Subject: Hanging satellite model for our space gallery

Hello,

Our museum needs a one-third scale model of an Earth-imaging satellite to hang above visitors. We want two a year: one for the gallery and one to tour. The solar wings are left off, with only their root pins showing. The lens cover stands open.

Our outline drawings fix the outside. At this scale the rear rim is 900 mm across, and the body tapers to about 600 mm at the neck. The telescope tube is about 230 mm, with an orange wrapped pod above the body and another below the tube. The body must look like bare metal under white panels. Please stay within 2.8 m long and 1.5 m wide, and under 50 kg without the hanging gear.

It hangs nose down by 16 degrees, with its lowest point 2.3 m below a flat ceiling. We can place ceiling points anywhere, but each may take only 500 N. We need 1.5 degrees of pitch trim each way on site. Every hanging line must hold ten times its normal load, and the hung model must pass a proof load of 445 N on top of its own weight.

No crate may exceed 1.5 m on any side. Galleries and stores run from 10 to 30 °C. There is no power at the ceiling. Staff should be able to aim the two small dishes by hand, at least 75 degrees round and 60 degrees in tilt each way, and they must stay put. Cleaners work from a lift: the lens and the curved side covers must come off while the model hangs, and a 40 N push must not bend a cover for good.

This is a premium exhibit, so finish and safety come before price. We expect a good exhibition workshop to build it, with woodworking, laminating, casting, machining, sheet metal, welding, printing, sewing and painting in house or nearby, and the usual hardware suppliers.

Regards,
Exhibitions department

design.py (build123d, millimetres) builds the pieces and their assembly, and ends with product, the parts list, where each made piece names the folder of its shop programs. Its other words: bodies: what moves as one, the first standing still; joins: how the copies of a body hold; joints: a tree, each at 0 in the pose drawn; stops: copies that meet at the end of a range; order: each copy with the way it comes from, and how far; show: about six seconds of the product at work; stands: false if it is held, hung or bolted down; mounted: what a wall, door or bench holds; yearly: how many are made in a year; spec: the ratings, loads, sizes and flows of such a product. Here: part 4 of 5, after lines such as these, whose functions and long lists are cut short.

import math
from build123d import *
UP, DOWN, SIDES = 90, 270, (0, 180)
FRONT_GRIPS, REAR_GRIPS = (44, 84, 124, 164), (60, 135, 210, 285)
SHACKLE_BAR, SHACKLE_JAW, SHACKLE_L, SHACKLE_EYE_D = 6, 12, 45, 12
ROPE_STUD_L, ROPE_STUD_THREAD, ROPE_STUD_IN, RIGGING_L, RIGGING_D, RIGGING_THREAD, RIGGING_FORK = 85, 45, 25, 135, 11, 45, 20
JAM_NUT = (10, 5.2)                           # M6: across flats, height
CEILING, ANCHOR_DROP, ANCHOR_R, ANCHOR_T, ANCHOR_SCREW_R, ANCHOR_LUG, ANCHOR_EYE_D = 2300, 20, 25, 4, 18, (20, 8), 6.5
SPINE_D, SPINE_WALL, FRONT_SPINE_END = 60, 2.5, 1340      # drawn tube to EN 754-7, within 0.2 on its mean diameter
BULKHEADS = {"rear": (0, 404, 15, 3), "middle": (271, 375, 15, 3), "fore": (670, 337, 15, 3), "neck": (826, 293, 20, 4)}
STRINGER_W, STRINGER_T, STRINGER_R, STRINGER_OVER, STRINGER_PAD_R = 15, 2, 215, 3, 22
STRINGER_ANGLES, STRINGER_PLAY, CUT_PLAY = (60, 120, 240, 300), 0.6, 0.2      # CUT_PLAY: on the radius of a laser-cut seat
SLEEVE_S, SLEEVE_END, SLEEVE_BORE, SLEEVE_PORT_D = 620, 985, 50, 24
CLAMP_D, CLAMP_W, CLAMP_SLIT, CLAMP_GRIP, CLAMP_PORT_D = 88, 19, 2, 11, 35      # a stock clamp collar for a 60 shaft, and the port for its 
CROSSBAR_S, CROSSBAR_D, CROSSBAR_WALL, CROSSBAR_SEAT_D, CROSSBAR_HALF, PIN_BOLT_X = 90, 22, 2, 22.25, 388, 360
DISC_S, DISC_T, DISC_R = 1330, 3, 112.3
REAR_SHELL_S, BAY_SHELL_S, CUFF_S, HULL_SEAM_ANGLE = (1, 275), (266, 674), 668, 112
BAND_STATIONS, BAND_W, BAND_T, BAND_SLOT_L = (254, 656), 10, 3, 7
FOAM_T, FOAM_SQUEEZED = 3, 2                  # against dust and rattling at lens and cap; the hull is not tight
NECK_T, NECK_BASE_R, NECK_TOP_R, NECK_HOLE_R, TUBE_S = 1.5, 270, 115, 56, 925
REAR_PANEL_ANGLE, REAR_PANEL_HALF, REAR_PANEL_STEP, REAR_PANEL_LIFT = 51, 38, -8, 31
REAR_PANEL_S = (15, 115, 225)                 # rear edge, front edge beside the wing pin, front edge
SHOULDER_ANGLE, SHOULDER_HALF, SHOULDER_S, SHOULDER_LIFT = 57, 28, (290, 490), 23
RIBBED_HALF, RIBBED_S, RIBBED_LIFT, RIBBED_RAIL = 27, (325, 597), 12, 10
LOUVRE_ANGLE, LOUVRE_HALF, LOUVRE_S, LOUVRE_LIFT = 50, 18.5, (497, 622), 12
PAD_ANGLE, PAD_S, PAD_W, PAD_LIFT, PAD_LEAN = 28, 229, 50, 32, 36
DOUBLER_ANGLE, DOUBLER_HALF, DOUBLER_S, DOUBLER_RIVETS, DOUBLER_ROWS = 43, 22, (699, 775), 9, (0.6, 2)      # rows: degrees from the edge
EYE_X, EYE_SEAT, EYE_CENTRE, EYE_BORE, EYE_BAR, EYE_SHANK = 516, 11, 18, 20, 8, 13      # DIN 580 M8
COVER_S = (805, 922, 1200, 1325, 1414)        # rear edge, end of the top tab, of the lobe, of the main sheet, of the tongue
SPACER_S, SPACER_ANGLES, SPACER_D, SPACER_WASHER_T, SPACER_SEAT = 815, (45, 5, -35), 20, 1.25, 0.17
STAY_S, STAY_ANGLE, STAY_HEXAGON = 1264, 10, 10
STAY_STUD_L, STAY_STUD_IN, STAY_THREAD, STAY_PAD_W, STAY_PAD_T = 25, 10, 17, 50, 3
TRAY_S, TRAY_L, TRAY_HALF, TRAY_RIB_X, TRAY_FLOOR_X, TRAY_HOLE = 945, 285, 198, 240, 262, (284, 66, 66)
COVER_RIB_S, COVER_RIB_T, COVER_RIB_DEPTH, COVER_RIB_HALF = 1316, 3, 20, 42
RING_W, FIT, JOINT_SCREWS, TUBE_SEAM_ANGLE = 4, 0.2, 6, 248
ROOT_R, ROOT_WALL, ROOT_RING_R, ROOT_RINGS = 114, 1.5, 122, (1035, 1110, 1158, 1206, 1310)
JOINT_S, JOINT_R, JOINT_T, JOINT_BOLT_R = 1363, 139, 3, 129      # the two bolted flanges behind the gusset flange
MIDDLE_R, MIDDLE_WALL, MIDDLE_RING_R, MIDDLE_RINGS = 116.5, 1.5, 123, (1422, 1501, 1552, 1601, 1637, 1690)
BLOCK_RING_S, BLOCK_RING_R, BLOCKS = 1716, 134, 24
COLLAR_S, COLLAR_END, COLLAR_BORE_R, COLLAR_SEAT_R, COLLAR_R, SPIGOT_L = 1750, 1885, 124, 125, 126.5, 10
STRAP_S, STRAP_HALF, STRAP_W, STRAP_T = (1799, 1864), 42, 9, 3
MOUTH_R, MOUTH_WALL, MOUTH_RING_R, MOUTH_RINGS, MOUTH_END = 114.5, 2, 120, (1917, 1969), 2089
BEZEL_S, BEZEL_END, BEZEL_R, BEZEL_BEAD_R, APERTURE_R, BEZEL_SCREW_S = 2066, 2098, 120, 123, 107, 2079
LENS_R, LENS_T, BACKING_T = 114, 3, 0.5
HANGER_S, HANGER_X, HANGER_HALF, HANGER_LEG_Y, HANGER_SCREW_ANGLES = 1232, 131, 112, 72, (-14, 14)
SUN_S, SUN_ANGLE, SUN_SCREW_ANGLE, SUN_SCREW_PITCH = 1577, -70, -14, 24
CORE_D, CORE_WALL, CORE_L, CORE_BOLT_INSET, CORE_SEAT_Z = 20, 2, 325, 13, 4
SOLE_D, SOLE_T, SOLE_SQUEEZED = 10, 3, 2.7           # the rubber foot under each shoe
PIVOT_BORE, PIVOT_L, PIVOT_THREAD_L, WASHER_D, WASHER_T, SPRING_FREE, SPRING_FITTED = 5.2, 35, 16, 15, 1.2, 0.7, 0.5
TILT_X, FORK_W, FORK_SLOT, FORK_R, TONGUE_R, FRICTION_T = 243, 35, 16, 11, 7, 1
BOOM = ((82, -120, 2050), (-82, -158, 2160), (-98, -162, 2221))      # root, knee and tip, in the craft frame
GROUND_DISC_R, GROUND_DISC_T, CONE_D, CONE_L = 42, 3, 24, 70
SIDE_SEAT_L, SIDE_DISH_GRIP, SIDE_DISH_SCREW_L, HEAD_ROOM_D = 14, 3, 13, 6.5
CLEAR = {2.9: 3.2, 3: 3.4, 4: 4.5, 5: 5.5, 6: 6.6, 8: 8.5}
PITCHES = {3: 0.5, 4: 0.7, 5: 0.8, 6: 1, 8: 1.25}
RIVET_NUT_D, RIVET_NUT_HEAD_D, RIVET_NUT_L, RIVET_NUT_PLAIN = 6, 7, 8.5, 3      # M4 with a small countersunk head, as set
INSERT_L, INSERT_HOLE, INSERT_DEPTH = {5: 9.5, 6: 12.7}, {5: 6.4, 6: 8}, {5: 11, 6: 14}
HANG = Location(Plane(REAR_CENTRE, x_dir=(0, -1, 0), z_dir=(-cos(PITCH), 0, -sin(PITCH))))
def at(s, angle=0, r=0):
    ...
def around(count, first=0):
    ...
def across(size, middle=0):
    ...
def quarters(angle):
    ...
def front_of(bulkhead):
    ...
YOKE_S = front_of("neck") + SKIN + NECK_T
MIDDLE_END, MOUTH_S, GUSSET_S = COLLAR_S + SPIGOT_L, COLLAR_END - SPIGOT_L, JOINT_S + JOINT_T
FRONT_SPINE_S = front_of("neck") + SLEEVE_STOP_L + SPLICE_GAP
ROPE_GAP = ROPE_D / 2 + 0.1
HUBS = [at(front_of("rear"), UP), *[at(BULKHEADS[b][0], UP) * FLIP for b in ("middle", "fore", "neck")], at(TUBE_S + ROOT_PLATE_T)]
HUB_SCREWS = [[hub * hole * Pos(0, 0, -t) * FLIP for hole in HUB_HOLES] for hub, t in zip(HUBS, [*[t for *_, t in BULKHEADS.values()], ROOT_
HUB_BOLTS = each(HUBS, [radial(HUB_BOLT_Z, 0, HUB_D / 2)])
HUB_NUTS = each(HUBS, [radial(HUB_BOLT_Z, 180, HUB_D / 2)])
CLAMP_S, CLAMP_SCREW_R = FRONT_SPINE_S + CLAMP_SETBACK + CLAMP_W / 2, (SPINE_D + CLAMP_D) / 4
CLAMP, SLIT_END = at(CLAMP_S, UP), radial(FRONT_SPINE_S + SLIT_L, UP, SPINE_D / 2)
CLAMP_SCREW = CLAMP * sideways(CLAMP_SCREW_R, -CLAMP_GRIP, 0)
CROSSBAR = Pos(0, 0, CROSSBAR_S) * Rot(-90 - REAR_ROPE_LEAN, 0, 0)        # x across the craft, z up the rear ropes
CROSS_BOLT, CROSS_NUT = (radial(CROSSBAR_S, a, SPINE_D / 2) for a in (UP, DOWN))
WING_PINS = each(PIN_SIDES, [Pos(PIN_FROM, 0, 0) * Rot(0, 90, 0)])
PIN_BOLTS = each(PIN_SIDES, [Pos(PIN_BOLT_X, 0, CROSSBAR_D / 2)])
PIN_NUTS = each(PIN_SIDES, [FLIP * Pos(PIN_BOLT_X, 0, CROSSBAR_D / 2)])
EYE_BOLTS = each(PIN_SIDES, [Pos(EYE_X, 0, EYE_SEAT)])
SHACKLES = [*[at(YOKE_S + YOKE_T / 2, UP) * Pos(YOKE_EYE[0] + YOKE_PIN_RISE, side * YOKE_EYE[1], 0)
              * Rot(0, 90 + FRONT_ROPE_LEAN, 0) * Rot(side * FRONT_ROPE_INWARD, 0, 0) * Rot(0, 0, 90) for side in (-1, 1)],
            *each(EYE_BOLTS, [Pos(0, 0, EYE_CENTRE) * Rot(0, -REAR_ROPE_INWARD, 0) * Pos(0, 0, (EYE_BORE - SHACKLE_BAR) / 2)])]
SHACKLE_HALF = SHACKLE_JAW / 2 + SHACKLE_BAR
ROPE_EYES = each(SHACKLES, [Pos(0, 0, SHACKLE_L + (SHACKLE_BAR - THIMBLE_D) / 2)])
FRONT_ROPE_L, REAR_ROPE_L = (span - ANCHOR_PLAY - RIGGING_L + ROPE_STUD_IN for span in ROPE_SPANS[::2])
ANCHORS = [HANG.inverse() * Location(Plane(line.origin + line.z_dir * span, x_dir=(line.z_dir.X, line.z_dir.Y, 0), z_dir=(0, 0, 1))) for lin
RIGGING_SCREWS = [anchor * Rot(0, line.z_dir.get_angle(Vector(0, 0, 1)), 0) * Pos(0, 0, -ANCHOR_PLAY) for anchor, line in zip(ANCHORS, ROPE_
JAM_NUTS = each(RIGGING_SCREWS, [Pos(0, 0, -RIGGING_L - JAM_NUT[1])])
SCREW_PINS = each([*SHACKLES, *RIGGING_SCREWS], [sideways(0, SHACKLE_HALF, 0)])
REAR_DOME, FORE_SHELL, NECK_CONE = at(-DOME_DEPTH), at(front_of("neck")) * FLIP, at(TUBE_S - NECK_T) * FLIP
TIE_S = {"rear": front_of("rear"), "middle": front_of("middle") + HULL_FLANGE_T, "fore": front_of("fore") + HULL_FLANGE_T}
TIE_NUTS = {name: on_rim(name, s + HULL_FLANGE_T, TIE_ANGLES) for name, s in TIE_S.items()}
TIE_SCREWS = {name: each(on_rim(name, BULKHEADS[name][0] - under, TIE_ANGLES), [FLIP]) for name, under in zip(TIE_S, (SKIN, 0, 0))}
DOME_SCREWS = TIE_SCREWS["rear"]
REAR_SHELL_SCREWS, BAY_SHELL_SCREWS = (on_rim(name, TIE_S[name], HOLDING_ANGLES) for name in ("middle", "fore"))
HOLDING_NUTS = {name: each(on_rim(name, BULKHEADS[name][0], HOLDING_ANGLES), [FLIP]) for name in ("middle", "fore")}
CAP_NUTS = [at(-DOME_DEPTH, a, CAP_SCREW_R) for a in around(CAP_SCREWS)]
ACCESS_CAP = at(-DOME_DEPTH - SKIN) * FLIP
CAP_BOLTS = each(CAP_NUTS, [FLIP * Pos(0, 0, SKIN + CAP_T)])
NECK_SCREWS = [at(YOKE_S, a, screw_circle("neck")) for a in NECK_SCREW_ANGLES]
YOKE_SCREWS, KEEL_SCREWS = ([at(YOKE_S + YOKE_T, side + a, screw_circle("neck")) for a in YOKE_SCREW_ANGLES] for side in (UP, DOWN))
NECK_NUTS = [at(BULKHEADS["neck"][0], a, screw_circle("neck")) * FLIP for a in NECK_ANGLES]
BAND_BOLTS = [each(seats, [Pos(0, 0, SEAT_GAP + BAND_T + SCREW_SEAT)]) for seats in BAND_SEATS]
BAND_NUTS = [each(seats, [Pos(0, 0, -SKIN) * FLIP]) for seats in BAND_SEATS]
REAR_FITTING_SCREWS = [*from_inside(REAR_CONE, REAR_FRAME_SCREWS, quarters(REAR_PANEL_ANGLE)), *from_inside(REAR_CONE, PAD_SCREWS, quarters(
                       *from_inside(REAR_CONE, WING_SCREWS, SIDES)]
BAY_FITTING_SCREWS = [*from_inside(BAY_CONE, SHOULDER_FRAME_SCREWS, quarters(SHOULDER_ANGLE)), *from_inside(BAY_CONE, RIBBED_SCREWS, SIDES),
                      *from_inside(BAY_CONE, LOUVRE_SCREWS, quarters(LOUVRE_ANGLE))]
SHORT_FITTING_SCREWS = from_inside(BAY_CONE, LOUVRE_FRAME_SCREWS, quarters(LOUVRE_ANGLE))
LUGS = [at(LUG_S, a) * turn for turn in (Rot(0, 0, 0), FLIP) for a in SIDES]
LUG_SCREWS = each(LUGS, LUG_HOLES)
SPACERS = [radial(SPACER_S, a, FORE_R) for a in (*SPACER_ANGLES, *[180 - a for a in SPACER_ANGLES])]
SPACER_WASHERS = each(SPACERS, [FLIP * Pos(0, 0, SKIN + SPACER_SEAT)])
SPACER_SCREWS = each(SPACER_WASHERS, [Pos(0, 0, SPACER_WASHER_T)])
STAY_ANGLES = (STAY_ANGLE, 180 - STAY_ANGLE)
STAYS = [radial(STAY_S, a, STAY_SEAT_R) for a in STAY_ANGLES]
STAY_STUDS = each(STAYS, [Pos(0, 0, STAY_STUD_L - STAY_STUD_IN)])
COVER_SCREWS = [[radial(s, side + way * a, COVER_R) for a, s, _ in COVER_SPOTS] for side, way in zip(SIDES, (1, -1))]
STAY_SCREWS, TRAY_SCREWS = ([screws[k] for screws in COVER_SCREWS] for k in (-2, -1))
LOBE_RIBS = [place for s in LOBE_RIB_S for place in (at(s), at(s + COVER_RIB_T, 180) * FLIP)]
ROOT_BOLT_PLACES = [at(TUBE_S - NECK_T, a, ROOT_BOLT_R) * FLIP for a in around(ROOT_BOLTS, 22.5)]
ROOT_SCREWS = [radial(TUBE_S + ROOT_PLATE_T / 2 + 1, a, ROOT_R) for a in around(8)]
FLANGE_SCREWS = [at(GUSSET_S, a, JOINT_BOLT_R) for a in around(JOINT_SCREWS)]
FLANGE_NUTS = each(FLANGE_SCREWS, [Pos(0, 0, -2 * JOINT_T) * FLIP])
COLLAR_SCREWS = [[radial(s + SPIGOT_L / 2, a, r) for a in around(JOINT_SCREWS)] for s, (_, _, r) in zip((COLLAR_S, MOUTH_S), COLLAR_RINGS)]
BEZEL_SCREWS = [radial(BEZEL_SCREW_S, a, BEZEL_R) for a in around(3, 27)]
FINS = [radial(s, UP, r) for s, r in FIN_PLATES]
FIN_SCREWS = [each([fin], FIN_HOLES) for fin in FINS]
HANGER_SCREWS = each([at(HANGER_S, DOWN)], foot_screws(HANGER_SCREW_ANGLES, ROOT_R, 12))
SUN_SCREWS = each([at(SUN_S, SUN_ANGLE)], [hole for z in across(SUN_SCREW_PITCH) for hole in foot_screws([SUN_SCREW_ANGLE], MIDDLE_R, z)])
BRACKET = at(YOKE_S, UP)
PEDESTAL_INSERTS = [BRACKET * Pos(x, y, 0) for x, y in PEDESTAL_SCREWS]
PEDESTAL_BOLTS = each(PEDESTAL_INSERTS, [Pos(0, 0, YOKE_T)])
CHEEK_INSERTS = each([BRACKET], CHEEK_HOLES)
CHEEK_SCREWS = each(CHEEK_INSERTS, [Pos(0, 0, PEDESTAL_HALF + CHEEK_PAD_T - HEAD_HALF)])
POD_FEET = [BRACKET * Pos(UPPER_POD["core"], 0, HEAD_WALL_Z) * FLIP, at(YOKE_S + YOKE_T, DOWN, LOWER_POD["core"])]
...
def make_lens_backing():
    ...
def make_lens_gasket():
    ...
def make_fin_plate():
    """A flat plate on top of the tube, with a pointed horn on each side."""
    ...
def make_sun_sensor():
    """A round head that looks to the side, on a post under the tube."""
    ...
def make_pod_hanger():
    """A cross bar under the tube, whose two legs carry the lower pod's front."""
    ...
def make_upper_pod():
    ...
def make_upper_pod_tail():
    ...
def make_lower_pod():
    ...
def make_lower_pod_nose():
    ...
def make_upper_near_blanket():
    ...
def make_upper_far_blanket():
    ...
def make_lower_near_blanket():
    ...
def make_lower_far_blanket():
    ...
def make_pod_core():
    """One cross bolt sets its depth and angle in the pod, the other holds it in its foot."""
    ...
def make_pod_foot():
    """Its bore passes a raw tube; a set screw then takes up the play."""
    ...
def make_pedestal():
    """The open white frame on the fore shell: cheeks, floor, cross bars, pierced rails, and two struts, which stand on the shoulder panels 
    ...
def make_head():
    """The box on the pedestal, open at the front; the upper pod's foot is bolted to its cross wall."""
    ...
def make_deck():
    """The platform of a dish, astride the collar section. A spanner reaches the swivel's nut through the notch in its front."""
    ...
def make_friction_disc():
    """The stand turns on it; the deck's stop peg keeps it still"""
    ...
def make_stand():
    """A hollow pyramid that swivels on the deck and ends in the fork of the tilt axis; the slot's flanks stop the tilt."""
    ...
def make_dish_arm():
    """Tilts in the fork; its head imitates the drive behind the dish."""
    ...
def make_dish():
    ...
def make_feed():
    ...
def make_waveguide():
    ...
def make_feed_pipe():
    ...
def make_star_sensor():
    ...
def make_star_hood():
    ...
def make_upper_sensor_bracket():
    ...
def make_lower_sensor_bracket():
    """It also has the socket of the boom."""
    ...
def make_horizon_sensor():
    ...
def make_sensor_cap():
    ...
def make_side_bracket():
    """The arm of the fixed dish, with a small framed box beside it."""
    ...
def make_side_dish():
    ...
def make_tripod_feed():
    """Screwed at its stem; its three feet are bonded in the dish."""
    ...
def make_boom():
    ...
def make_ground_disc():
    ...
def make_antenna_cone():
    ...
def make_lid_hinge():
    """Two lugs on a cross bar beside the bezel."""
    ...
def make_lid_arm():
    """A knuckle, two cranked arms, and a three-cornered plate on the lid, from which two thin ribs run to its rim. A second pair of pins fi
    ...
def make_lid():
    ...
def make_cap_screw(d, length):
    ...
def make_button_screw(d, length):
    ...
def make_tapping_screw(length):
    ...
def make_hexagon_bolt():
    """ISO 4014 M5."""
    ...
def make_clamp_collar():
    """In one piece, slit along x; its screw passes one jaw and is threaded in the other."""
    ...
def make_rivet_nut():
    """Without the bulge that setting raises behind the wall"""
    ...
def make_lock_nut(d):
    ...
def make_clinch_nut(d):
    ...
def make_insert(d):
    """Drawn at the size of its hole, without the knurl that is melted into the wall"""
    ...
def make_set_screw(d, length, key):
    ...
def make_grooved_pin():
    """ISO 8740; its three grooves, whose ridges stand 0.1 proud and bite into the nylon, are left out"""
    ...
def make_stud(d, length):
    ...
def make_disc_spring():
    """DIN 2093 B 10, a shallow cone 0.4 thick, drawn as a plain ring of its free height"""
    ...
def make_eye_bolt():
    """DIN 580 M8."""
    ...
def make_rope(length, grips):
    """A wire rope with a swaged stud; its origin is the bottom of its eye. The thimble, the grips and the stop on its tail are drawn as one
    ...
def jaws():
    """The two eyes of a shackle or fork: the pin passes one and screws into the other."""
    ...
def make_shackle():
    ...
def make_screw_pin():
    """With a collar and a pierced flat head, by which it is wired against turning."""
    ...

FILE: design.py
def make_rigging_screw():
    """Its fork, the fork's lock nut and its body are drawn as one; the origin is on the fork's pin"""
    body = 2 * RIGGING_FORK
    with BuildPart() as screw:
        block(across(SHACKLE_EYE_D - 2), across(2 * SHACKLE_HALF), (-RIGGING_FORK, 0))
        block(across(SHACKLE_EYE_D), across(SHACKLE_JAW), (SHACKLE_BAR - RIGGING_FORK, 0), CUT)
        jaws()
        ring(0, 3, -body, -RIGGING_FORK)
        ring(0, RIGGING_D / 2, -RIGGING_L, -body - JAM_NUT[1])
        hexagon(JAM_NUT[0], -body - JAM_NUT[1], -body)
        pegs([Pos(0, 0, -RIGGING_L)], 6, 0, RIGGING_THREAD, CUT)
    return screw.part


def make_jam_nut():
    """Locks a rope's stud in its rigging screw"""
    with BuildPart() as nut:
        hexagon(JAM_NUT[0], 0, JAM_NUT[1])
        ring(0, 3, 0, JAM_NUT[1], mode=CUT)
    return nut.part


def make_ceiling_anchor():
    """An eye plate; the origin is the middle of its eye"""
    width, thickness = ANCHOR_LUG
    with BuildPart() as anchor:
        ring(0, ANCHOR_R, ANCHOR_DROP - ANCHOR_T, ANCHOR_DROP)
        block(across(width), across(thickness), (0, ANCHOR_DROP))
        cross_rod((0, 0), *across(thickness), width)
        cross_rod((0, 0), *across(thickness), ANCHOR_EYE_D, CUT)
        holes([at(ANCHOR_DROP, a, ANCHOR_SCREW_R) for a in around(3, 90)], CLEAR[5], ANCHOR_T)
    return anchor.part


# ================================================================ the product
# Standard parts: name, then catalogue size and the place of every copy.
STANDARD = {
    "Cap screw M3x16": ("ISO4762 M3x16", FEED_SCREWS),
    "Cap screw M5x12": ("ISO4762 M5x12", sum(HUB_SCREWS[:4], [])),
    "Cap screw M5x16": ("ISO4762 M5x16", HUB_SCREWS[4]),
    "Cap screw M5x40": ("ISO4762 M5x40", [*CORE_BOLTS, *POD_BOLTS]),
    "Cap screw M6x20": ("ISO4762 M6x20", sum(FOOT_BOLTS, [])),
    "Cap screw M6x30": ("ISO4762 M6x30", PIN_BOLTS),
    "Cap screw M6x70": ("ISO4762 M6x70", [CROSS_BOLT]),
    "Cap screw M8x25": ("ISO4762 M8x25", [CLAMP_SCREW]),
    "Cap screw M8x80": ("ISO4762 M8x80", HUB_BOLTS),

    "Button screw M3x6": ("ISO7380 M3x6", sum(BAND_BOLTS, [])),
    "Button screw M3x8": ("ISO7380 M3x8", ROOT_SCREWS),
    "Button screw M4x8": ("ISO7380 M4x8", [*CAP_BOLTS, *COVER_SCREWS[0][:-2], *COVER_SCREWS[1][:-2], *REAR_SHELL_SCREWS, *BAY_SHELL_SCREWS]),
    "Button screw M4x10": ("ISO7380 M4x10", [*SPACER_SCREWS, *sum(FIN_SCREWS, []), *sum(TIE_SCREWS.values(), [])]),
    "Button screw M4x12": ("ISO7380 M4x12", [*HANGER_SCREWS, *SUN_SCREWS, *DECK_SCREWS, *NOSE_SCREWS, *BEZEL_SCREWS]),
    "Button screw M4x16": ("ISO7380 M4x16", SENSOR_SCREWS),
    "Button screw M4x20": ("ISO7380 M4x20", sum(COLLAR_SCREWS, [])),
    "Button screw M5x12": ("ISO7380 M5x12", [*CHEEK_SCREWS, *sum(SADDLE_SCREWS, []), *STAY_SCREWS]),
    "Button screw M6x12": ("ISO7380 M6x12", [*NECK_SCREWS, *ROOT_BOLT_PLACES, *FLANGE_SCREWS]),
    "Button screw M6x16": ("ISO7380 M6x16", [*YOKE_SCREWS, *KEEL_SCREWS, *PEDESTAL_BOLTS]),
    "Set screw": ("ISO4026 M5x6", SET_SCREWS),
    "Tapping screw 6.5": ("TAPPING 2.9x6.5", SHORT_FITTING_SCREWS),
    "Tapping screw 9.5": ("TAPPING 2.9x9.5", [*REAR_FITTING_SCREWS, *BAY_FITTING_SCREWS, *LUG_SCREWS, *LID_BOLTS, *TRAY_SCREWS]),
    "Tapping screw 13": ("TAPPING 2.9x13", [SIDE_DISH_SCREW]),
    "Lock nut M5": ("ISO7040 M5", [*CORE_NUTS, *PIVOT_NUTS, *POD_NUTS]),
    "Lock nut M6": ("ISO7040 M6", [CROSS_NUT, *PIN_NUTS, *FOOT_NUTS]),
    "Lock nut M8": ("ISO7040 M8", HUB_NUTS),
    "Clinch nut M3": ("CLINCH M3", sum(BAND_NUTS, [])),
    "Clinch nut M4": ("CLINCH M4", [*CAP_NUTS, *sum(TIE_NUTS.values(), []), *sum(HOLDING_NUTS.values(), [])]),
    "Clinch nut M6": ("CLINCH M6", [*NECK_NUTS, *FLANGE_NUTS]),
    "Clamp collar": (f"one-piece clamp collar, aluminium, {SPINE_D} x {CLAMP_D} x {CLAMP_W}, for an M8 screw", [CLAMP]),
    "Insert M5": ("knurled brass heat-set insert M5 x 9.5, for a 6.4 hole", [*CHEEK_INSERTS, *sum(SADDLES, [])]),
    "Insert M6": ("knurled brass heat-set insert M6 x 12.7, for an 8.0 hole", [*PEDESTAL_INSERTS, *FOOT_INSERTS]),
    "Rubber foot": ("FOOT 10x3", SOLES),
    "Friction washer": ("NYLON M5", FRICTION_WASHERS),
    "Pivot bolt": ("hexagon bolt ISO 4014 M5x35", [*SWIVEL_BOLTS, *TILT_BOLTS]),
    "Pivot washer": ("large washer ISO 7093-1 5.3 x 15 x 1.2", PIVOT_WASHERS),
    "Disc spring": ("disc spring DIN 2093 B 10, 10 x 5.2 x 0.4, free height 0.7, 195 N at 0.5", PIVOT_SPRINGS),
    "Spacer washer": ("mudguard washer 4.3 x 20 x 1.25", SPACER_WASHERS),
    "Rivet nut": ("blind rivet nut M4, small countersunk head, 6 x 10.5, grip 0.5 to 3", sum(RIVET_NUTS.values(), [])),
    "Grooved pin": ("grooved pin ISO 8740 5x20", HINGE_PINS),
    "Stay stud": ("ROD M6x25", STAY_STUDS),
    "Cone stud": ("ROD M6x25", [CONE_STUD]),
    "Shackle": ("forged long D shackle 6 mm, jaw 12, working load 200 kg", SHACKLES),
    "Screw pin": ("6 mm screw pin of a shackle or fork, working load 200 kg", SCREW_PINS),
    "Rigging screw": ("rigging screw M6 with fork and lock nut, 30 of travel each way, working load 200 kg", RIGGING_SCREWS),
    "Jam nut": ("ISO4032 M6", JAM_NUTS),
    "Ceiling anchor": ("ceiling eye plate 50, working load 200 kg", ANCHORS),
}


def placed(places, piece):
    return [HANG * place * piece for place in places]


def stock(name, piece):
    return placed(STANDARD[name][1], piece)


def stations(s, angles):
    return [at(s, a) for a in angles]


if __name__ == "__main__":
    assembly = Compound(children=[
        HANG * make_rear_spine(),  # Rear spine-1
        HANG * at(FRONT_SPINE_S) * make_front_spine(),  # Front spine-1
        HANG * at(SLEEVE_S) * make_spine_sleeve(),  # Spine sleeve-1
        *placed(HUBS, make_hub()),  # Hub
        HANG * at(BULKHEADS["rear"][0]) * make_rear_bulkhead(),  # Rear bulkhead-1
        HANG * at(BULKHEADS["middle"][0]) * make_middle_bulkhead(),  # Middle bulkhead-1
        HANG * at(BULKHEADS["fore"][0]) * make_fore_bulkhead(),  # Fore bulkhead-1
        HANG * at(BULKHEADS["neck"][0]) * make_neck_bulkhead(),  # Neck bulkhead-1
        *placed([at(-STRINGER_OVER, a, STRINGER_R) * Rot(0, 0, -45) for a in STRINGER_ANGLES], make_stringer()),  # Stringer
        HANG * CROSSBAR * make_crossbar(),  # Crossbar-1
        HANG * at(DISC_S) * make_centring_disc(),  # Centring disc-1
        HANG * at(TUBE_S) * make_root_plate(),  # Root plate-1
        HANG * BRACKET * make_yoke(),  # Yoke-1
        HANG * at(YOKE_S, DOWN) * make_keel_plate(),  # Keel plate-1
        HANG * at(REAR_SHELL_S[0]) * make_rear_shell(),  # Rear shell-1
        HANG * at(front_of("middle")) * make_rear_flange(),  # Rear flange-1
        HANG * at(BAY_SHELL_S[0]) * make_bay_shell(),  # Bay shell-1
        HANG * at(front_of("fore")) * make_bay_flange(),  # Bay flange-1
        HANG * at(TIE_S["rear"]) * make_rear_tie_ring(),  # Rear tie ring-1
        HANG * at(TIE_S["middle"]) * make_bay_tie_ring(),  # Bay tie ring-1
        HANG * at(TIE_S["fore"]) * make_fore_tie_ring(),  # Fore tie ring-1
        HANG * FORE_SHELL * make_fore_shell(),  # Fore shell-1
        HANG * NECK_CONE * make_neck_cone(),  # Neck cone-1
        HANG * REAR_DOME * make_rear_dome(),  # Rear dome-1
        HANG * ACCESS_CAP * make_access_cap(),  # Access cap-1
        HANG * ACCESS_CAP * make_cap_gasket(),  # Cap gasket-1
        HANG * at(BAND_STATIONS[0]) * make_rear_band(),  # Rear band-1
        HANG * at(BAND_STATIONS[1]) * make_fore_band(),  # Fore band-1
        *placed(stations(REAR_PANEL_S[0], quarters(REAR_PANEL_ANGLE)[:2]), make_rear_panel_right()),  # Rear panel right
        *placed(stations(REAR_PANEL_S[0], quarters(REAR_PANEL_ANGLE)[2:]), make_rear_panel_left()),  # Rear panel left
        *placed(stations(REAR_PANEL_S[0], quarters(REAR_PANEL_ANGLE)[:2]), make_rear_frame_right()),  # Rear frame right
        *placed(stations(REAR_PANEL_S[0], quarters(REAR_PANEL_ANGLE)[2:]), make_rear_frame_left()),  # Rear frame left
        *placed(stations(SHOULDER_S[0], quarters(SHOULDER_ANGLE)), make_shoulder_panel()),  # Shoulder panel
        *placed(stations(SHOULDER_S[0], quarters(SHOULDER_ANGLE)), make_shoulder_frame()),  # Shoulder frame
        *placed(stations(RIBBED_S[0], SIDES), make_ribbed_panel()),  # Ribbed panel
        *placed(stations(LOUVRE_S[0], quarters(LOUVRE_ANGLE)), make_louvre()),  # Louvre
        *placed(stations(LOUVRE_S[0], quarters(LOUVRE_ANGLE)), make_louvre_frame()),  # Louvre frame
        *placed(stations(PAD_S, quarters(PAD_ANGLE)), make_pad()),  # Pad
        *placed(LUGS, make_lug()),  # Lug
        *placed(stations(DOUBLER_S[0], quarters(DOUBLER_ANGLE)), make_doubler()),  # Doubler
        *placed(stations(CROSSBAR_S, SIDES), make_wing_bracket()),  # Wing bracket
        *placed(WING_PINS, make_wing_pin()),  # Wing pin
        HANG * at(COVER_S[0]) * make_near_cover(),  # Near cover-1
        HANG * at(COVER_S[0]) * make_far_cover(),  # Far cover-1
        HANG * at(TRAY_S) * make_cover_tray(),  # Cover tray-1
        HANG * at(TRAY_S, 180) * make_far_cover_tray(),  # Far cover tray-1
        *placed(LOBE_RIBS, make_lobe_rib()),  # Lobe rib
        *placed(stations(STAY_S, STAY_ANGLES), make_stay_pad()),  # Stay pad
        *placed(stations(COVER_RIB_S, SIDES), make_cover_rib()),  # Cover rib
        *placed(SPACERS, make_cover_spacer()),  # Cover spacer
        *placed(STAYS, make_cover_stay()),  # Cover stay
        HANG * at(SECTIONS["root"][0][0]) * make_root_section(),  # Root section-1
        HANG * at(SECTIONS["middle"][0][0]) * make_middle_section(),  # Middle section-1
        HANG * at(COLLAR_S) * make_collar_section(),  # Collar section-1
        HANG * at(MOUTH_S) * make_mouth_section(),  # Mouth section-1
        *placed([at(s - RING_W / 2) for s in ROOT_RINGS], make_root_ring()),  # Root ring
        *placed([at(s - RING_W / 2) for s in MIDDLE_RINGS], make_middle_ring()),  # Middle ring
        *placed([at(s - RING_W / 2) for s in MOUTH_RINGS], make_mouth_ring()),  # Mouth ring
        HANG * STAY_RING * make_stay_ring(),  # Stay ring-1
        HANG * at(JOINT_S - JOINT_T) * make_root_flange(),  # Root flange-1
        HANG * at(JOINT_S) * make_middle_flange(),  # Middle flange-1
        HANG * SPIGOTS[0] * make_middle_spigot(),  # Middle spigot-1
        HANG * SPIGOTS[1] * make_mouth_spigot(),  # Mouth spigot-1
        HANG * at(GUSSET_S) * make_gusset_flange(),  # Gusset flange-1
        HANG * at(BLOCK_RING_S) * make_block_ring(),  # Block ring-1
        *placed(STRAPS, make_deck_strap()),  # Deck strap
        HANG * at(BEZEL_S) * make_bezel(),  # Bezel-1
        HANG * at(MOUTH_END) * make_lens_backing(),  # Lens backing-1
        HANG * at(MOUTH_END + BACKING_T) * make_lens_gasket(),  # Lens gasket-1
        HANG * at(MOUTH_END + BACKING_T + FOAM_SQUEEZED) * make_lens(),  # Lens-1
        *placed(FINS, make_fin_plate()),  # Fin plate
        HANG * at(SUN_S, SUN_ANGLE) * make_sun_sensor(),  # Sun sensor-1
        HANG * at(HANGER_S, DOWN) * make_pod_hanger(),  # Pod hanger-1
        HANG * POD_PLACES[0] * make_upper_pod(),  # Upper pod-1
        HANG * POD_PLACES[0] * make_upper_pod_tail(),  # Upper pod tail-1
        HANG * POD_PLACES[0] * make_upper_near_blanket(),  # Upper near blanket-1
        HANG * POD_PLACES[0] * make_upper_far_blanket(),  # Upper far blanket-1
        HANG * POD_PLACES[1] * make_lower_pod(),  # Lower pod-1
        HANG * POD_PLACES[1] * make_lower_pod_nose(),  # Lower pod nose-1
        HANG * POD_PLACES[1] * make_lower_near_blanket(),  # Lower near blanket-1
        HANG * POD_PLACES[1] * make_lower_far_blanket(),  # Lower far blanket-1
        *placed(CORES, make_pod_core()),  # Pod core
        *placed(POD_FEET, make_pod_foot()),  # Pod foot
        HANG * BRACKET * make_pedestal(),  # Pedestal-1
        HANG * BRACKET * make_head(),  # Head-1
        *placed(GIMBALS, make_deck()),  # Deck
        *placed(FRICTION_DISCS, make_friction_disc()),  # Friction disc
        *placed(STANDS, make_stand()),  # Stand
        *placed(ARMS, make_dish_arm()),  # Dish arm
        *placed(DISHES, make_dish()),  # Dish
        *placed(DISHES, make_feed()),  # Feed
        *placed(WAVEGUIDES, make_waveguide()),  # Waveguide
        HANG * GIMBALS[1] * make_feed_pipe(),  # Feed pipe-1
        HANG * STAR_BODY * make_star_sensor(),  # Star sensor-1
        HANG * STAR_HOOD * make_star_hood(),  # Star hood-1
        HANG * SENSOR_BRACKETS[0] * make_upper_sensor_bracket(),  # Upper sensor bracket-1
        HANG * SENSOR_BRACKETS[1] * make_lower_sensor_bracket(),  # Lower sensor bracket-1
        *placed(SENSORS, make_horizon_sensor()),  # Horizon sensor
        *placed(SENSOR_CAPS, make_sensor_cap()),  # Sensor cap
        HANG * SIDE_BRACKET * make_side_bracket(),  # Side bracket-1
        HANG * SIDE_DISH * make_side_dish(),  # Side dish-1
        HANG * SIDE_DISH * make_tripod_feed(),  # Tripod feed-1
        HANG * Pos(BOOM[0]) * make_boom(),  # Boom-1
        HANG * BOOM_TIP * make_ground_disc(),  # Ground disc-1
        HANG * BOOM_TIP * Pos(0, 0, GROUND_DISC_T) * make_antenna_cone(),  # Antenna cone-1
        HANG * HINGE * make_lid_hinge(),  # Lid hinge-1
        HANG * HINGE * make_lid_arm(),  # Lid arm-1
        HANG * LID * make_lid(),  # Lid-1
        *placed(EYE_BOLTS, make_eye_bolt()),  # Eye bolt
        *placed(ROPE_EYES[:2], make_rope(FRONT_ROPE_L, FRONT_GRIPS)),  # Front rope
        *placed(ROPE_EYES[2:], make_rope(REAR_ROPE_L, REAR_GRIPS)),  # Rear rope
        *stock("Shackle", make_shackle()),  # Shackle
        *stock("Screw pin", make_screw_pin()),  # Screw pin
        *stock("Rigging screw", make_rigging_screw()),  # Rigging screw
        *stock("Jam nut", make_jam_nut()),  # Jam nut
        *stock("Ceiling anchor", make_ceiling_anchor()),  # Ceiling anchor
        *stock("Cap screw M3x16", make_cap_screw(3, 16)),  # Cap screw M3x16
        *stock("Cap screw M5x12", make_cap_screw(5, 12)),  # Cap screw M5x12
        *stock("Cap screw M5x16", make_cap_screw(5, 16)),  # Cap screw M5x16
        *stock("Cap screw M5x40", make_cap_screw(5, 40)),  # Cap screw M5x40
        *stock("Cap screw M6x20", make_cap_screw(6, 20)),  # Cap screw M6x20
        *stock("Cap screw M6x30", make_cap_screw(6, 30)),  # Cap screw M6x30
        *stock("Cap screw M6x70", make_cap_screw(6, 70)),  # Cap screw M6x70
        *stock("Cap screw M8x25", make_cap_screw(8, 25)),  # Cap screw M8x25
        *stock("Cap screw M8x80", make_cap_screw(8, 80)),  # Cap screw M8x80
        *stock("Button screw M3x6", make_button_screw(3, 6)),  # Button screw M3x6
        *stock("Button screw M3x8", make_button_screw(3, 8)),  # Button screw M3x8
        *stock("Button screw M4x8", make_button_screw(4, 8)),  # Button screw M4x8
        *stock("Button screw M4x10", make_button_screw(4, 10)),  # Button screw M4x10
        *stock("Button screw M4x12", make_button_screw(4, 12)),  # Button screw M4x12
        *stock("Button screw M4x16", make_button_screw(4, 16)),  # Button screw M4x16
        *stock("Button screw M4x20", make_button_screw(4, 20)),  # Button screw M4x20
        *stock("Button screw M5x12", make_button_screw(5, 12)),  # Button screw M5x12
        *stock("Button screw M6x12", make_button_screw(6, 12)),  # Button screw M6x12
        *stock("Button screw M6x16", make_button_screw(6, 16)),  # Button screw M6x16
        *stock("Set screw", make_set_screw(5, 6, 2.5)),  # Set screw
        *stock("Tapping screw 6.5", make_tapping_screw(6.5)),  # Tapping screw 6.5
        *stock("Tapping screw 9.5", make_tapping_screw(9.5)),  # Tapping screw 9.5
        *stock("Tapping screw 13", make_tapping_screw(SIDE_DISH_SCREW_L)),  # Tapping screw 13
        *stock("Lock nut M5", make_lock_nut(5)),  # Lock nut M5
        *stock("Lock nut M6", make_lock_nut(6)),  # Lock nut M6
        *stock("Lock nut M8", make_lock_nut(8)),  # Lock nut M8
        *stock("Clinch nut M3", make_clinch_nut(3)),  # Clinch nut M3
        *stock("Clinch nut M4", make_clinch_nut(4)),  # Clinch nut M4
        *stock("Clinch nut M6", make_clinch_nut(6)),  # Clinch nut M6
        *stock("Clamp collar", make_clamp_collar()),  # Clamp collar
        *stock("Insert M5", make_insert(5)),  # Insert M5
        *stock("Insert M6", make_insert(6)),  # Insert M6
        *stock("Rubber foot", make_stud(SOLE_D, SOLE_T)),  # Rubber foot
        *stock("Friction washer", flat_ring(2.65, 5, FRICTION_T)),  # Friction washer
        *stock("Pivot bolt", make_hexagon_bolt()),  # Pivot bolt
        *stock("Pivot washer", flat_ring(2.65, WASHER_D / 2, WASHER_T)),  # Pivot washer
        *stock("Disc spring", make_disc_spring()),  # Disc spring
        *stock("Spacer washer", flat_ring(2.15, SPACER_D / 2, SPACER_WASHER_T)),  # Spacer washer
        *stock("Rivet nut", make_rivet_nut()),  # Rivet nut
        *stock("Grooved pin", make_grooved_pin()),  # Grooved pin
        *stock("Stay stud", make_stud(6, STAY_STUD_L)),  # Stay stud
        *stock("Cone stud", make_stud(6, 25)),  # Cone stud
    ])

BAR, SHEET, STAINLESS, NYLON = "aluminium 6061-T6", "aluminium 5052-H32", "stainless steel 304", "PA12"
BARE, WHITE, BLACK, GOLD, RED = "aluminium", "#f1efe8 paint", "#17171a paint", "#d98618 fabric", "#d8281c paint"
METAL, DARK, GREY = "#b4b1aa paint", "#4a4a48 paint", "#9aa09a paint"
TUBE_GREY = "titanium"      # the tube is aluminium, anodised grey
MADE = {
    (BAR, BARE): ["Rear spine", "Front spine", "Spine sleeve", "Hub", "Stringer", "Pod core", "Pod foot", "Cover spacer", "Cover stay", "Rear bulkhead", "Middle bulkhead",
                  "Fore bulkhead", "Neck bulkhead", "Centring disc", "Root plate", "Bezel"],
    (BAR, TUBE_GREY): ["Collar section"],
    (SHEET, TUBE_GREY): ["Root section", "Middle section", "Mouth section", "Root ring", "Middle ring", "Mouth ring", "Stay ring", "Root flange", "Middle flange",
                         "Middle spigot", "Mouth spigot"],
    (BAR, WHITE): ["Feed", "Ground disc", "Keel plate"],
    (BAR, GREY): ["Cover rib"],
    (BAR, BLACK): ["Lobe rib"],
    ("aluminium 6061-T4", WHITE): ["Boom"],
    ("brass C260", WHITE): ["Waveguide", "Feed pipe"],
    (SHEET, BARE): ["Rear shell", "Rear flange", "Bay shell", "Bay flange", "Fore shell", "Neck cone", "Fin plate", "Rear tie ring", "Bay tie ring", "Fore tie ring"],
    (SHEET, WHITE): ["Rear dome", "Rear panel right", "Rear panel left", "Shoulder panel", "Near cover", "Dish", "Side dish", "Lid"],
    (SHEET, DARK): ["Rear band", "Fore band"],
    (SHEET, BLACK): ["Lens backing", "Stay pad", "Far cover"],
    (STAINLESS, "stainless steel"): ["Crossbar"],
    ("steel C45", "blackened steel"): ["Wing pin"],
    ("mild steel S235", WHITE): ["Yoke"],
    (NYLON, WHITE): ["Access cap", "Ribbed panel", "Pedestal", "Head", "Pod hanger", "Deck", "Stand", "Dish arm", "Lower sensor bracket", "Tripod feed", "Lid hinge", "Lid arm"],
    (NYLON, BLACK): ["Rear frame right", "Rear frame left", "Shoulder frame", "Louvre", "Cover tray", "Far cover tray"],
    (NYLON, DARK): ["Wing bracket"],
    (NYLON, "#6f6a62 paint"): ["Doubler"],
    (NYLON, METAL): ["Louvre frame", "Pad", "Lug", "Gusset flange", "Block ring", "Upper sensor bracket", "Side bracket", "Deck strap"],
    (NYLON, GREY): ["Sun sensor"],
    (NYLON, "white plastic"): ["Upper pod", "Upper pod tail", "Lower pod", "Lower pod nose"],
    ("fabric", GOLD): ["Upper near blanket", "Upper far blanket", "Lower near blanket", "Lower far blanket"],
    ("ABS", "white plastic"): ["Horizon sensor", "Star sensor"],
    ("ABS", "black plastic"): ["Star hood"],
    ("ABS", "#d8281c plastic"): ["Sensor cap"],
    (BAR, RED): ["Antenna cone"],
    ("acetal (POM)", "white plastic"): ["Friction disc"],
    ("acrylic", "#2f7fb4 plastic"): ["Lens"],
    ("foam", "black foam"): ["Cap gasket", "Lens gasket"],
}
PIECES = {name: {"folder": name.lower().replace(" ", "_"), "material": material, "finish": finish} for (material, finish), names in MADE.items() for name in names}
PIECES["Near cover"]["inside"] = BLACK
PIECES.update({name: {"bought": size, **({"finish": "stainless steel"} if "Button" in name else {})} for name, (size, _) in STANDARD.items()})

def thread(d, start, end, male=True):
    return {"male": male, "d": d, "pitch": PITCHES[d], "from": list(start), "to": list(end)}


def bought(grams, *threads):
    """A stainless part from a catalogue."""
    return {"material": STAINLESS, "finish": "stainless steel", "grams": grams, "threads": list(threads)}


JAW_THREAD = thread(6, (0, -SHACKLE_JAW / 2, 0), (0, -SHACKLE_HALF, 0), False)
PIECES["Pivot bolt"].update(bought(6.5, thread(5, (0, 0, PIVOT_THREAD_L - PIVOT_L), (0, 0, -PIVOT_L))))
PIECES["Rivet nut"].update(bought(1.2, thread(4, (0, 0, -RIVET_NUT_PLAIN), (0, 0, -RIVET_NUT_L), False)))
PIECES["Disc spring"].update(bought(0.2), material="stainless spring steel 301", flexible=True)
CLAMP_JAW = math.sqrt((CLAMP_D / 2) ** 2 - CLAMP_SCREW_R ** 2)
PIECES["Clamp collar"].update(bought(160, thread(8, (CLAMP_SCREW_R, CLAMP_SLIT / 2, 0), (CLAMP_SCREW_R, CLAMP_JAW, 0), False)), material=BAR, finish=BARE)
PIECES["Shackle"].update(bought(30, JAW_THREAD))
PIECES["Screw pin"].update(bought(8, thread(6, (0, 0, SHACKLE_BAR + 2 - 2 * SHACKLE_HALF), (0, 0, -2 * SHACKLE_HALF))))
PIECES["Rigging screw"].update(bought(75, JAW_THREAD, thread(6, (0, 0, -RIGGING_L), (0, 0, RIGGING_THREAD - RIGGING_L), False)))
for name, grams in (("Pivot washer", 1.5), ("Spacer washer", 3), ("Grooved pin", 3), ("Ceiling anchor", 85)):
    PIECES[name].update(bought(grams))
for d, grams in ((5, 1.3), (6, 2.7)):
    PIECES[f"Insert M{d}"].update(bought(grams, thread(d, (0, 0, 0), (0, 0, -INSERT_L[d]), False)), material="brass C360", finish="brass")
PIECES["Eye bolt"] = {"bought": "lifting eye bolt DIN 580 M8, 140 kg", **bought(50, thread(8, (0, 0, 0), (0, 0, -EYE_SHANK)))}      # set with thread locker, as a rope may twist it
# The grips are tightened to 6 N m, and again after the proof load. An eye then holds 80% of the rope's 5 kN: 20 times what a front rope carries.
for name, length, grams in (("Front rope", FRONT_ROPE_L, 180), ("Rear rope", REAR_ROPE_L, 185)):
    PIECES[name] = {"bought": f"wire rope 3 mm 7x7, {length / 1000:.1f} m, swaged M6 stud, thimble, four forged EN 13411-5 grips, pressed stop, working load 80 kg",
                    **bought(grams, thread(6, (-ROPE_GAP, 0, length - ROPE_STUD_THREAD), (-ROPE_GAP, 0, length)))}

X, Y, Z = Vector(1, 0, 0), Vector(0, 1, 0), Vector(0, 0, 1)


def spot(place):
    return list((HANG * place).position)


def way(direction, place=Location()):
    """A direction of the craft, or of a place on it, as it hangs."""
    return list((HANG * place * Pos(direction)).position - (HANG * place).position)


def named(place):
    return next(f"{name}-{k + 1}" for name, (_, places) in STANDARD.items() for k, other in enumerate(places) if other is place)


def put(copy, direction, travel, place=Location()):
    return {"put": [copy], "from": way(direction, place), "travel": travel}


def drive(places, travel=30):
    """Screws, nuts and inserts, each along its own axis."""
    return [put(named(place), Z, travel, place) for place in places]


def outward(name, angles, travel=60, first=1):
    return [put(f"{name}-{k}", X, travel, at(0, a)) for k, a in enumerate(angles, first)]


def group(name, first, *steps):
    return {"group": name, "steps": [{"put": [first]}, *steps]}


def hub_group(k, plate, *more):
    return group(plate, f"{plate}-1", put(f"Hub-{k + 1}", Z, 30, HUBS[k]), *drive(HUB_SCREWS[k]), *more)


def tie_steps(bulkhead_name):
    """The ring is welded in and the shell anodised; then each nut is brought in through the open rear, and squeezed into the front of its lobe."""
    return [put(f"{SHELL_NAMES[bulkhead_name]} tie ring-1", -Z, 30),
            *[{"put": [named(nut)], "path": [way(8 * Z, nut), way(-40 * X, nut), way(-60 * Z, nut)]} for nut in TIE_NUTS[bulkhead_name]]]


def through(bolts, nuts, travel):
    return [*drive(bolts, travel), *drive(nuts)]


def pod_steps(k, name, end):
    """On the bench, the core is bonded and bolted into one cup while that is open; then the other is bonded on, and the blanket sewn round both."""
    own, sides = POD_PLACES[k], name.split()[0]
    inserts = drive(SADDLES[k])
    return [*([group(end, f"{end}-1", *inserts)] if k else []),
            group(name, f"{name}-1", *([] if k else inserts), put(f"Pod core-{k + 1}", -Z, CORE_L, POD_FEET[k]), *through([POD_BOLTS[k]], [POD_NUTS[k]], 45),
                  put(f"@{end}" if k else f"{end}-1", -PODS[k]["way"] * Z, 50, own), put(f"{sides} near blanket-1", X, 200), put(f"{sides} far blanket-1", -X, 200))]


def slip_on(name, stations, end):
    """Rings, slid from a section's end to their stations, the farthest first."""
    rings = sorted(enumerate(stations, 1), key=lambda ring: -abs(ring[1] - end))
    return [put(f"{name}-{k}", Z if end > s else -Z, abs(end - s) + 20) for k, s in rings]


def pivot_steps(k):
    return drive([PIVOT_WASHERS[k], PIVOT_SPRINGS[k], PIVOT_NUTS[k]], 60)


def gimbal_steps(k):
    n, own = k + 1, GIMBALS[k]
    extra = [put("Feed pipe-1", Z, 30)] if k else [put("Star sensor-1", Z, 30, STAR_BODY), put("Star hood-1", Z, 30, STAR_BODY)]
    return [
        group(f"dish {n}", f"Dish arm-{n}", put(f"Dish-{n}", Z, 30), put(f"Feed-{n}", Z, 30), *drive(FEED_SCREWS[k:n], 60), put(f"Waveguide-{n}", X, 40)),
        group(f"stand {n}", f"Stand-{n}", *drive(SWIVEL_BOLTS[k:n], 120), put(f"@dish {n}", X, 60, own),
              *[{"put": [named(place)], "path": [way(19 * X, own), way(40 * Z, place)]} for place in FRICTION_WASHERS[2 * k:2 * n]],
              *drive(TILT_BOLTS[k:n], 60), *pivot_steps(2 + k)),
        group(f"gimbal {n}", f"Deck-{n}", put(f"Friction disc-{n}", X, 30, own), put(f"@stand {n}", X, 40, own), *pivot_steps(k), *extra),
        put(f"@gimbal {n}", X, 80, own), *drive(DECK_SCREWS[4 * k:4 * n], 70)]


def cover_stiffeners(k):
    return [f"Cover rib-{k + 1}", f"Lobe rib-{k + 1}", f"Lobe rib-{k + 3}", f"Stay pad-{k + 1}"]


COVERS = (("Near cover", "Cover tray", X), ("Far cover", "Far cover tray", -X))
ROPES = [f"{name} rope-{k}" for name in ("Front", "Rear") for k in (1, 2)]
BULKHEAD_NAMES = [f"{name.title()} bulkhead" for name in BULKHEADS]
BULKHEAD_NUTS = [[], *HOLDING_NUTS.values(), NECK_NUTS]
SHELL_NAMES = {"rear": "Rear", "middle": "Bay", "fore": "Fore"}      # the shell that each bulkhead ties
ORDER = [
    # the frame, which is welded in a jig that holds the crossbar and two rim holes of each bulkhead in line; two drifts clock the sleeve while its epoxy cures
    {"put": ["Rear spine-1"]}, put("Spine sleeve-1", Z, 220), put("Crossbar-1", X, 450), *through([CROSS_BOLT], [CROSS_NUT], 80),
    *[hub_group(k, name, *drive(nuts)) for k, (name, nuts) in enumerate(zip(BULKHEAD_NAMES, BULKHEAD_NUTS))],
    put("@Rear bulkhead", -Z, 80), *[put(f"@{name}", Z, 750) for name in BULKHEAD_NAMES[1:]], *through(HUB_BOLTS[:4], HUB_NUTS[:4], 90),
    *[put(f"Stringer-{k}", Z, 860) for k in range(1, 5)],
    # the shells, each dressed on the bench, largest first; the rear one is turned until the wing pins stand clear in it, and each next one to match it
    group("rear shell", "Rear shell-1", put("Rear flange-1", Z, 30), *tie_steps("rear"), *drive(BAND_NUTS[0]), put("Rear band-1", Z, 60), *drive(BAND_BOLTS[0]),
          *outward("Rear frame right", quarters(REAR_PANEL_ANGLE)[:2]),
          *outward("Rear frame left", quarters(REAR_PANEL_ANGLE)[2:]), *outward("Pad", quarters(PAD_ANGLE)), *outward("Wing bracket", SIDES),
          *drive(REAR_FITTING_SCREWS), *outward("Rear panel right", quarters(REAR_PANEL_ANGLE)[:2]), *outward("Rear panel left", quarters(REAR_PANEL_ANGLE)[2:])),
    put("@rear shell", Z, 950), *outward("Wing pin", SIDES, 170), *drive(REAR_SHELL_SCREWS),
    *[{"put": [named(bolt)], "path": [way(40 * Z, bolt), way(-250 * Z)]} for bolt in PIN_BOLTS], *drive(PIN_NUTS),
    *[put(f"Eye bolt-{k}", Z, 30, place) for k, place in enumerate(EYE_BOLTS, 1)],
    group("bay shell", "Bay shell-1", put("Bay flange-1", Z, 30), *tie_steps("middle"), *drive(BAND_NUTS[1]), put("Fore band-1", Z, 60), *drive(BAND_BOLTS[1]),
          *outward("Shoulder frame", quarters(SHOULDER_ANGLE)), *outward("Ribbed panel", SIDES), *outward("Louvre", quarters(LOUVRE_ANGLE)), *drive(BAY_FITTING_SCREWS),
          *outward("Louvre frame", quarters(LOUVRE_ANGLE)), *drive(SHORT_FITTING_SCREWS), *outward("Shoulder panel", quarters(SHOULDER_ANGLE))),
    put("@bay shell", Z, 700), *drive(TIE_SCREWS["middle"]), *drive(BAY_SHELL_SCREWS),
    group("fore shell", "Fore shell-1", *tie_steps("fore"), *[put(f"Lug-{k}", X + Y, 40, lug) for k, lug in enumerate(LUGS, 1)], *drive(LUG_SCREWS),
          *outward("Doubler", quarters(DOUBLER_ANGLE)), *[put(f"Cover spacer-{k}", Z, 30, place) for k, place in enumerate(SPACERS, 1)],
          *drive(SPACER_WASHERS), *drive(SPACER_SCREWS)),
    # the fore shell's ties are tightened after the neck's screws, which set its angle
    put("@fore shell", Z, 300), *drive(TIE_SCREWS["fore"]),
    # the telescope, which travels in a crate of its own; the screws of its joints, and the stays, are set with thread locker
    hub_group(4, "Root plate"),
    group("Root section", "Root section-1", put("Root flange-1", Z, 30), *drive(FLANGE_NUTS), *slip_on("Root ring", ROOT_RINGS, TUBE_S)[:1],
          *slip_on("Stay ring", [STAY_S], TUBE_S), *slip_on("Root ring", ROOT_RINGS, TUBE_S)[1:], *drive(RIVET_NUTS["root"])),
    group("Middle section", "Middle section-1", put("Middle flange-1", -Z, 30), *slip_on("Gusset flange", [GUSSET_S], MIDDLE_END), *slip_on("Middle ring", MIDDLE_RINGS, MIDDLE_END),
          *slip_on("Block ring", [BLOCK_RING_S], MIDDLE_END), put("Middle spigot-1", Z, 30), *drive(RIVET_NUTS["middle"])),
    group("Collar section", "Collar section-1", *drive(RIVET_NUTS["collar"]), *outward("Deck strap", SIDES * len(STRAP_S))),
    group("Mouth section", "Mouth section-1", *slip_on("Mouth ring", MOUTH_RINGS, MOUTH_S), put("Mouth spigot-1", -Z, 30), *drive(RIVET_NUTS["mouth"])),
    group("telescope", "Front spine-1", put("@Root plate", -Z, 160), put("@Root section", Z, 450), *drive(ROOT_SCREWS),
          put("Centring disc-1", Z, 60), put("Neck cone-1", -Z, 120), *drive(ROOT_BOLT_PLACES), put("@Middle section", Z, 30), *drive(FLANGE_SCREWS),
          *outward("Fin plate", (UP, UP)), *drive(sum(FIN_SCREWS, [])), *outward("Pod hanger", [DOWN]), *drive(HANGER_SCREWS),
          *drive(STAY_STUDS), *[put(f"Cover stay-{k}", Z, 30, place) for k, place in enumerate(STAYS, 1)], put("Clamp collar-1", -Z, 40), *drive([CLAMP_SCREW])),
    # the collar goes on finger-tight; once the neck is bolted, it is drawn to 20 N m through its port
    put("@telescope", Z, 200), *drive(HUB_BOLTS[4:] + HUB_NUTS[4:], 170), *drive(NECK_SCREWS), put("Yoke-1", Y, 100), *drive(YOKE_SCREWS),
    *outward("Sun sensor", [SUN_ANGLE]), *drive(SUN_SCREWS), put("@Collar section", Z, 40), *drive(COLLAR_SCREWS[0]),
    put("@Mouth section", Z, 40), *drive(COLLAR_SCREWS[1]),
    # the pods
    group("keel", "Keel plate-1", put("Pod foot-2", Z, 30), *through(FOOT_BOLTS[1], FOOT_NUTS, 30)), put("@keel", -Y, 150), *drive(KEEL_SCREWS),
    *pod_steps(1, "Lower pod", "Lower pod nose"), {"put": ["@Lower pod"], "path": [way(40 * Z), way(-400 * Y)]}, *through(CORE_BOLTS[1:], CORE_NUTS[1:], 45),
    *drive(SADDLE_SCREWS[1]), *drive(SET_SCREWS[1:]),
    group("pedestal", "Pedestal-1", *drive(PEDESTAL_INSERTS), *[put(named(sole), -Z, 10, sole) for sole in SOLES]), put("@pedestal", Y, 120), *drive(PEDESTAL_BOLTS),
    *pod_steps(0, "Upper pod", "Upper pod tail"),
    group("head", "Head-1", *drive(CHEEK_INSERTS), *drive(FOOT_INSERTS), put("Pod foot-1", -Z, 80), *drive(FOOT_BOLTS[0], 70), put("@Upper pod", -Z, 120),
          *drive(CORE_BOLTS[:1], 140), {"put": [named(CORE_NUTS[0])], "path": [way(45 * Z, CORE_NUTS[0]), way(-150 * Y)]}),
    put("@head", Y, 150), *drive(CHEEK_SCREWS), *drive(SADDLE_SCREWS[0], 20), *drive(SET_SCREWS[:1], 120),
    # the fittings at the front
    *gimbal_steps(0), *gimbal_steps(1),
    *[step for k, name in enumerate(("Upper sensor bracket", "Lower sensor bracket")) for step in (
        group(name, f"{name}-1", put(f"Horizon sensor-{k + 1}", Z, 30), *drive(SENSOR_SCREWS[k:k + 1]), put(f"Sensor cap-{k + 1}", Z, 30)), put(f"@{name}", X, 100, SENSOR_BRACKETS[k]))],
    group("side dish", "Side bracket-1", put("Side dish-1", Z, 30), put("Tripod feed-1", Z, 30), *drive([SIDE_DISH_SCREW], 15)), put("@side dish", X, 150, SIDE_BRACKET),
    group("lid", "Lid arm-1", put("Lid-1", -Z, 50), *drive(LID_BOLTS)),
    group("lid hinge", "Lid hinge-1", put("@lid", X + Z, 50, HINGE), *drive(HINGE_PINS)), put("@lid hinge", X, 100, HINGE),
    *drive(NOSE_SCREWS, 60),
    group("boom", "Boom-1", *drive([CONE_STUD]), put("Ground disc-1", Z, 30, BOOM_TIP), put("Antenna cone-1", Z, 30, BOOM_TIP)), put("@boom", Z, 60, BOOM_ROOT),
    # lens and covers, which come off again with all else in place
    *[{"put": [f"{name}-1"], "path": [way(300 * Z)]} for name in ("Lens backing", "Lens gasket", "Lens", "Bezel")], *drive(BEZEL_SCREWS),
    *[step for k, (name, tray, side) in enumerate(COVERS) for step in (
        group(name, f"{name}-1", *[put(copy, -side, 150) for copy in (*cover_stiffeners(k), f"{tray}-1")], *drive([TRAY_SCREWS[k]])),
        put(f"@{name}", side, 300), *drive(COVER_SCREWS[k][:-1]))],
    # closing
    group("rear dome", "Rear dome-1", *drive(CAP_NUTS)), put("@rear dome", -Z, 60), *drive(DOME_SCREWS), put("Cap gasket-1", -Z, 30), put("Access cap-1", -Z, 30), *drive(CAP_BOLTS),
    # hanging: each rope's eye is made up round its shackle, and the model is hoisted by the yoke's spare eyes and the wing pins until each fork takes its anchor
    *[step for k, rope in enumerate(ROPES) for step in (
        *drive([SHACKLES[k], SCREW_PINS[k]]), {"put": [rope], "in_place": "threaded"}, *drive([JAM_NUTS[k], RIGGING_SCREWS[k], ANCHORS[k], SCREW_PINS[4 + k]]))],
]


def pairs(a, b, count, how):
    return [[f"{a}-{k}", f"{b}-{k}", how] for k in range(1, count + 1)]


def fixed(places, copy, how="press"):
    return [[named(place), copy, how] for place in places]


JOINS = [
    # TIG welds
    *[[f"Stringer-{k}", f"{name}-1", "weld"] for k in range(1, 5) for name in BULKHEAD_NAMES],
    *[[f"{name} flange-1", f"{name} {kind}-1", "weld"] for name, kind in (("Rear", "shell"), ("Bay", "shell"), ("Root", "section"), ("Middle", "section"))],
    *[[f"{name} tie ring-1", f"{name} shell-1", "weld"] for name in SHELL_NAMES.values()],
    # the collar draws the front spine's slit mouth shut on the sleeve
    ["Clamp collar-1", "Front spine-1", "clamp"], ["Front spine-1", "Spine sleeve-1", "clamp"],
    # clinch nuts, grooved pins and rivet nuts
    *[join for name, nuts in zip(BULKHEAD_NAMES, BULKHEAD_NUTS) for join in fixed(nuts, f"{name}-1")],
    *[join for plate, name in SHELL_NAMES.items() for join in fixed(TIE_NUTS[plate], f"{name} tie ring-1")],
    *fixed(CAP_NUTS, "Rear dome-1"), *fixed(BAND_NUTS[0], "Rear shell-1"), *fixed(BAND_NUTS[1], "Bay shell-1"),
    *fixed(FLANGE_NUTS, "Root flange-1"), *fixed(HINGE_PINS, "Lid hinge-1"), *fixed(HINGE_PINS, "Lid arm-1"),
    *[join for section, places in RIVET_NUTS.items() for join in fixed(places, f"{section.title()} section-1", "crimp")],
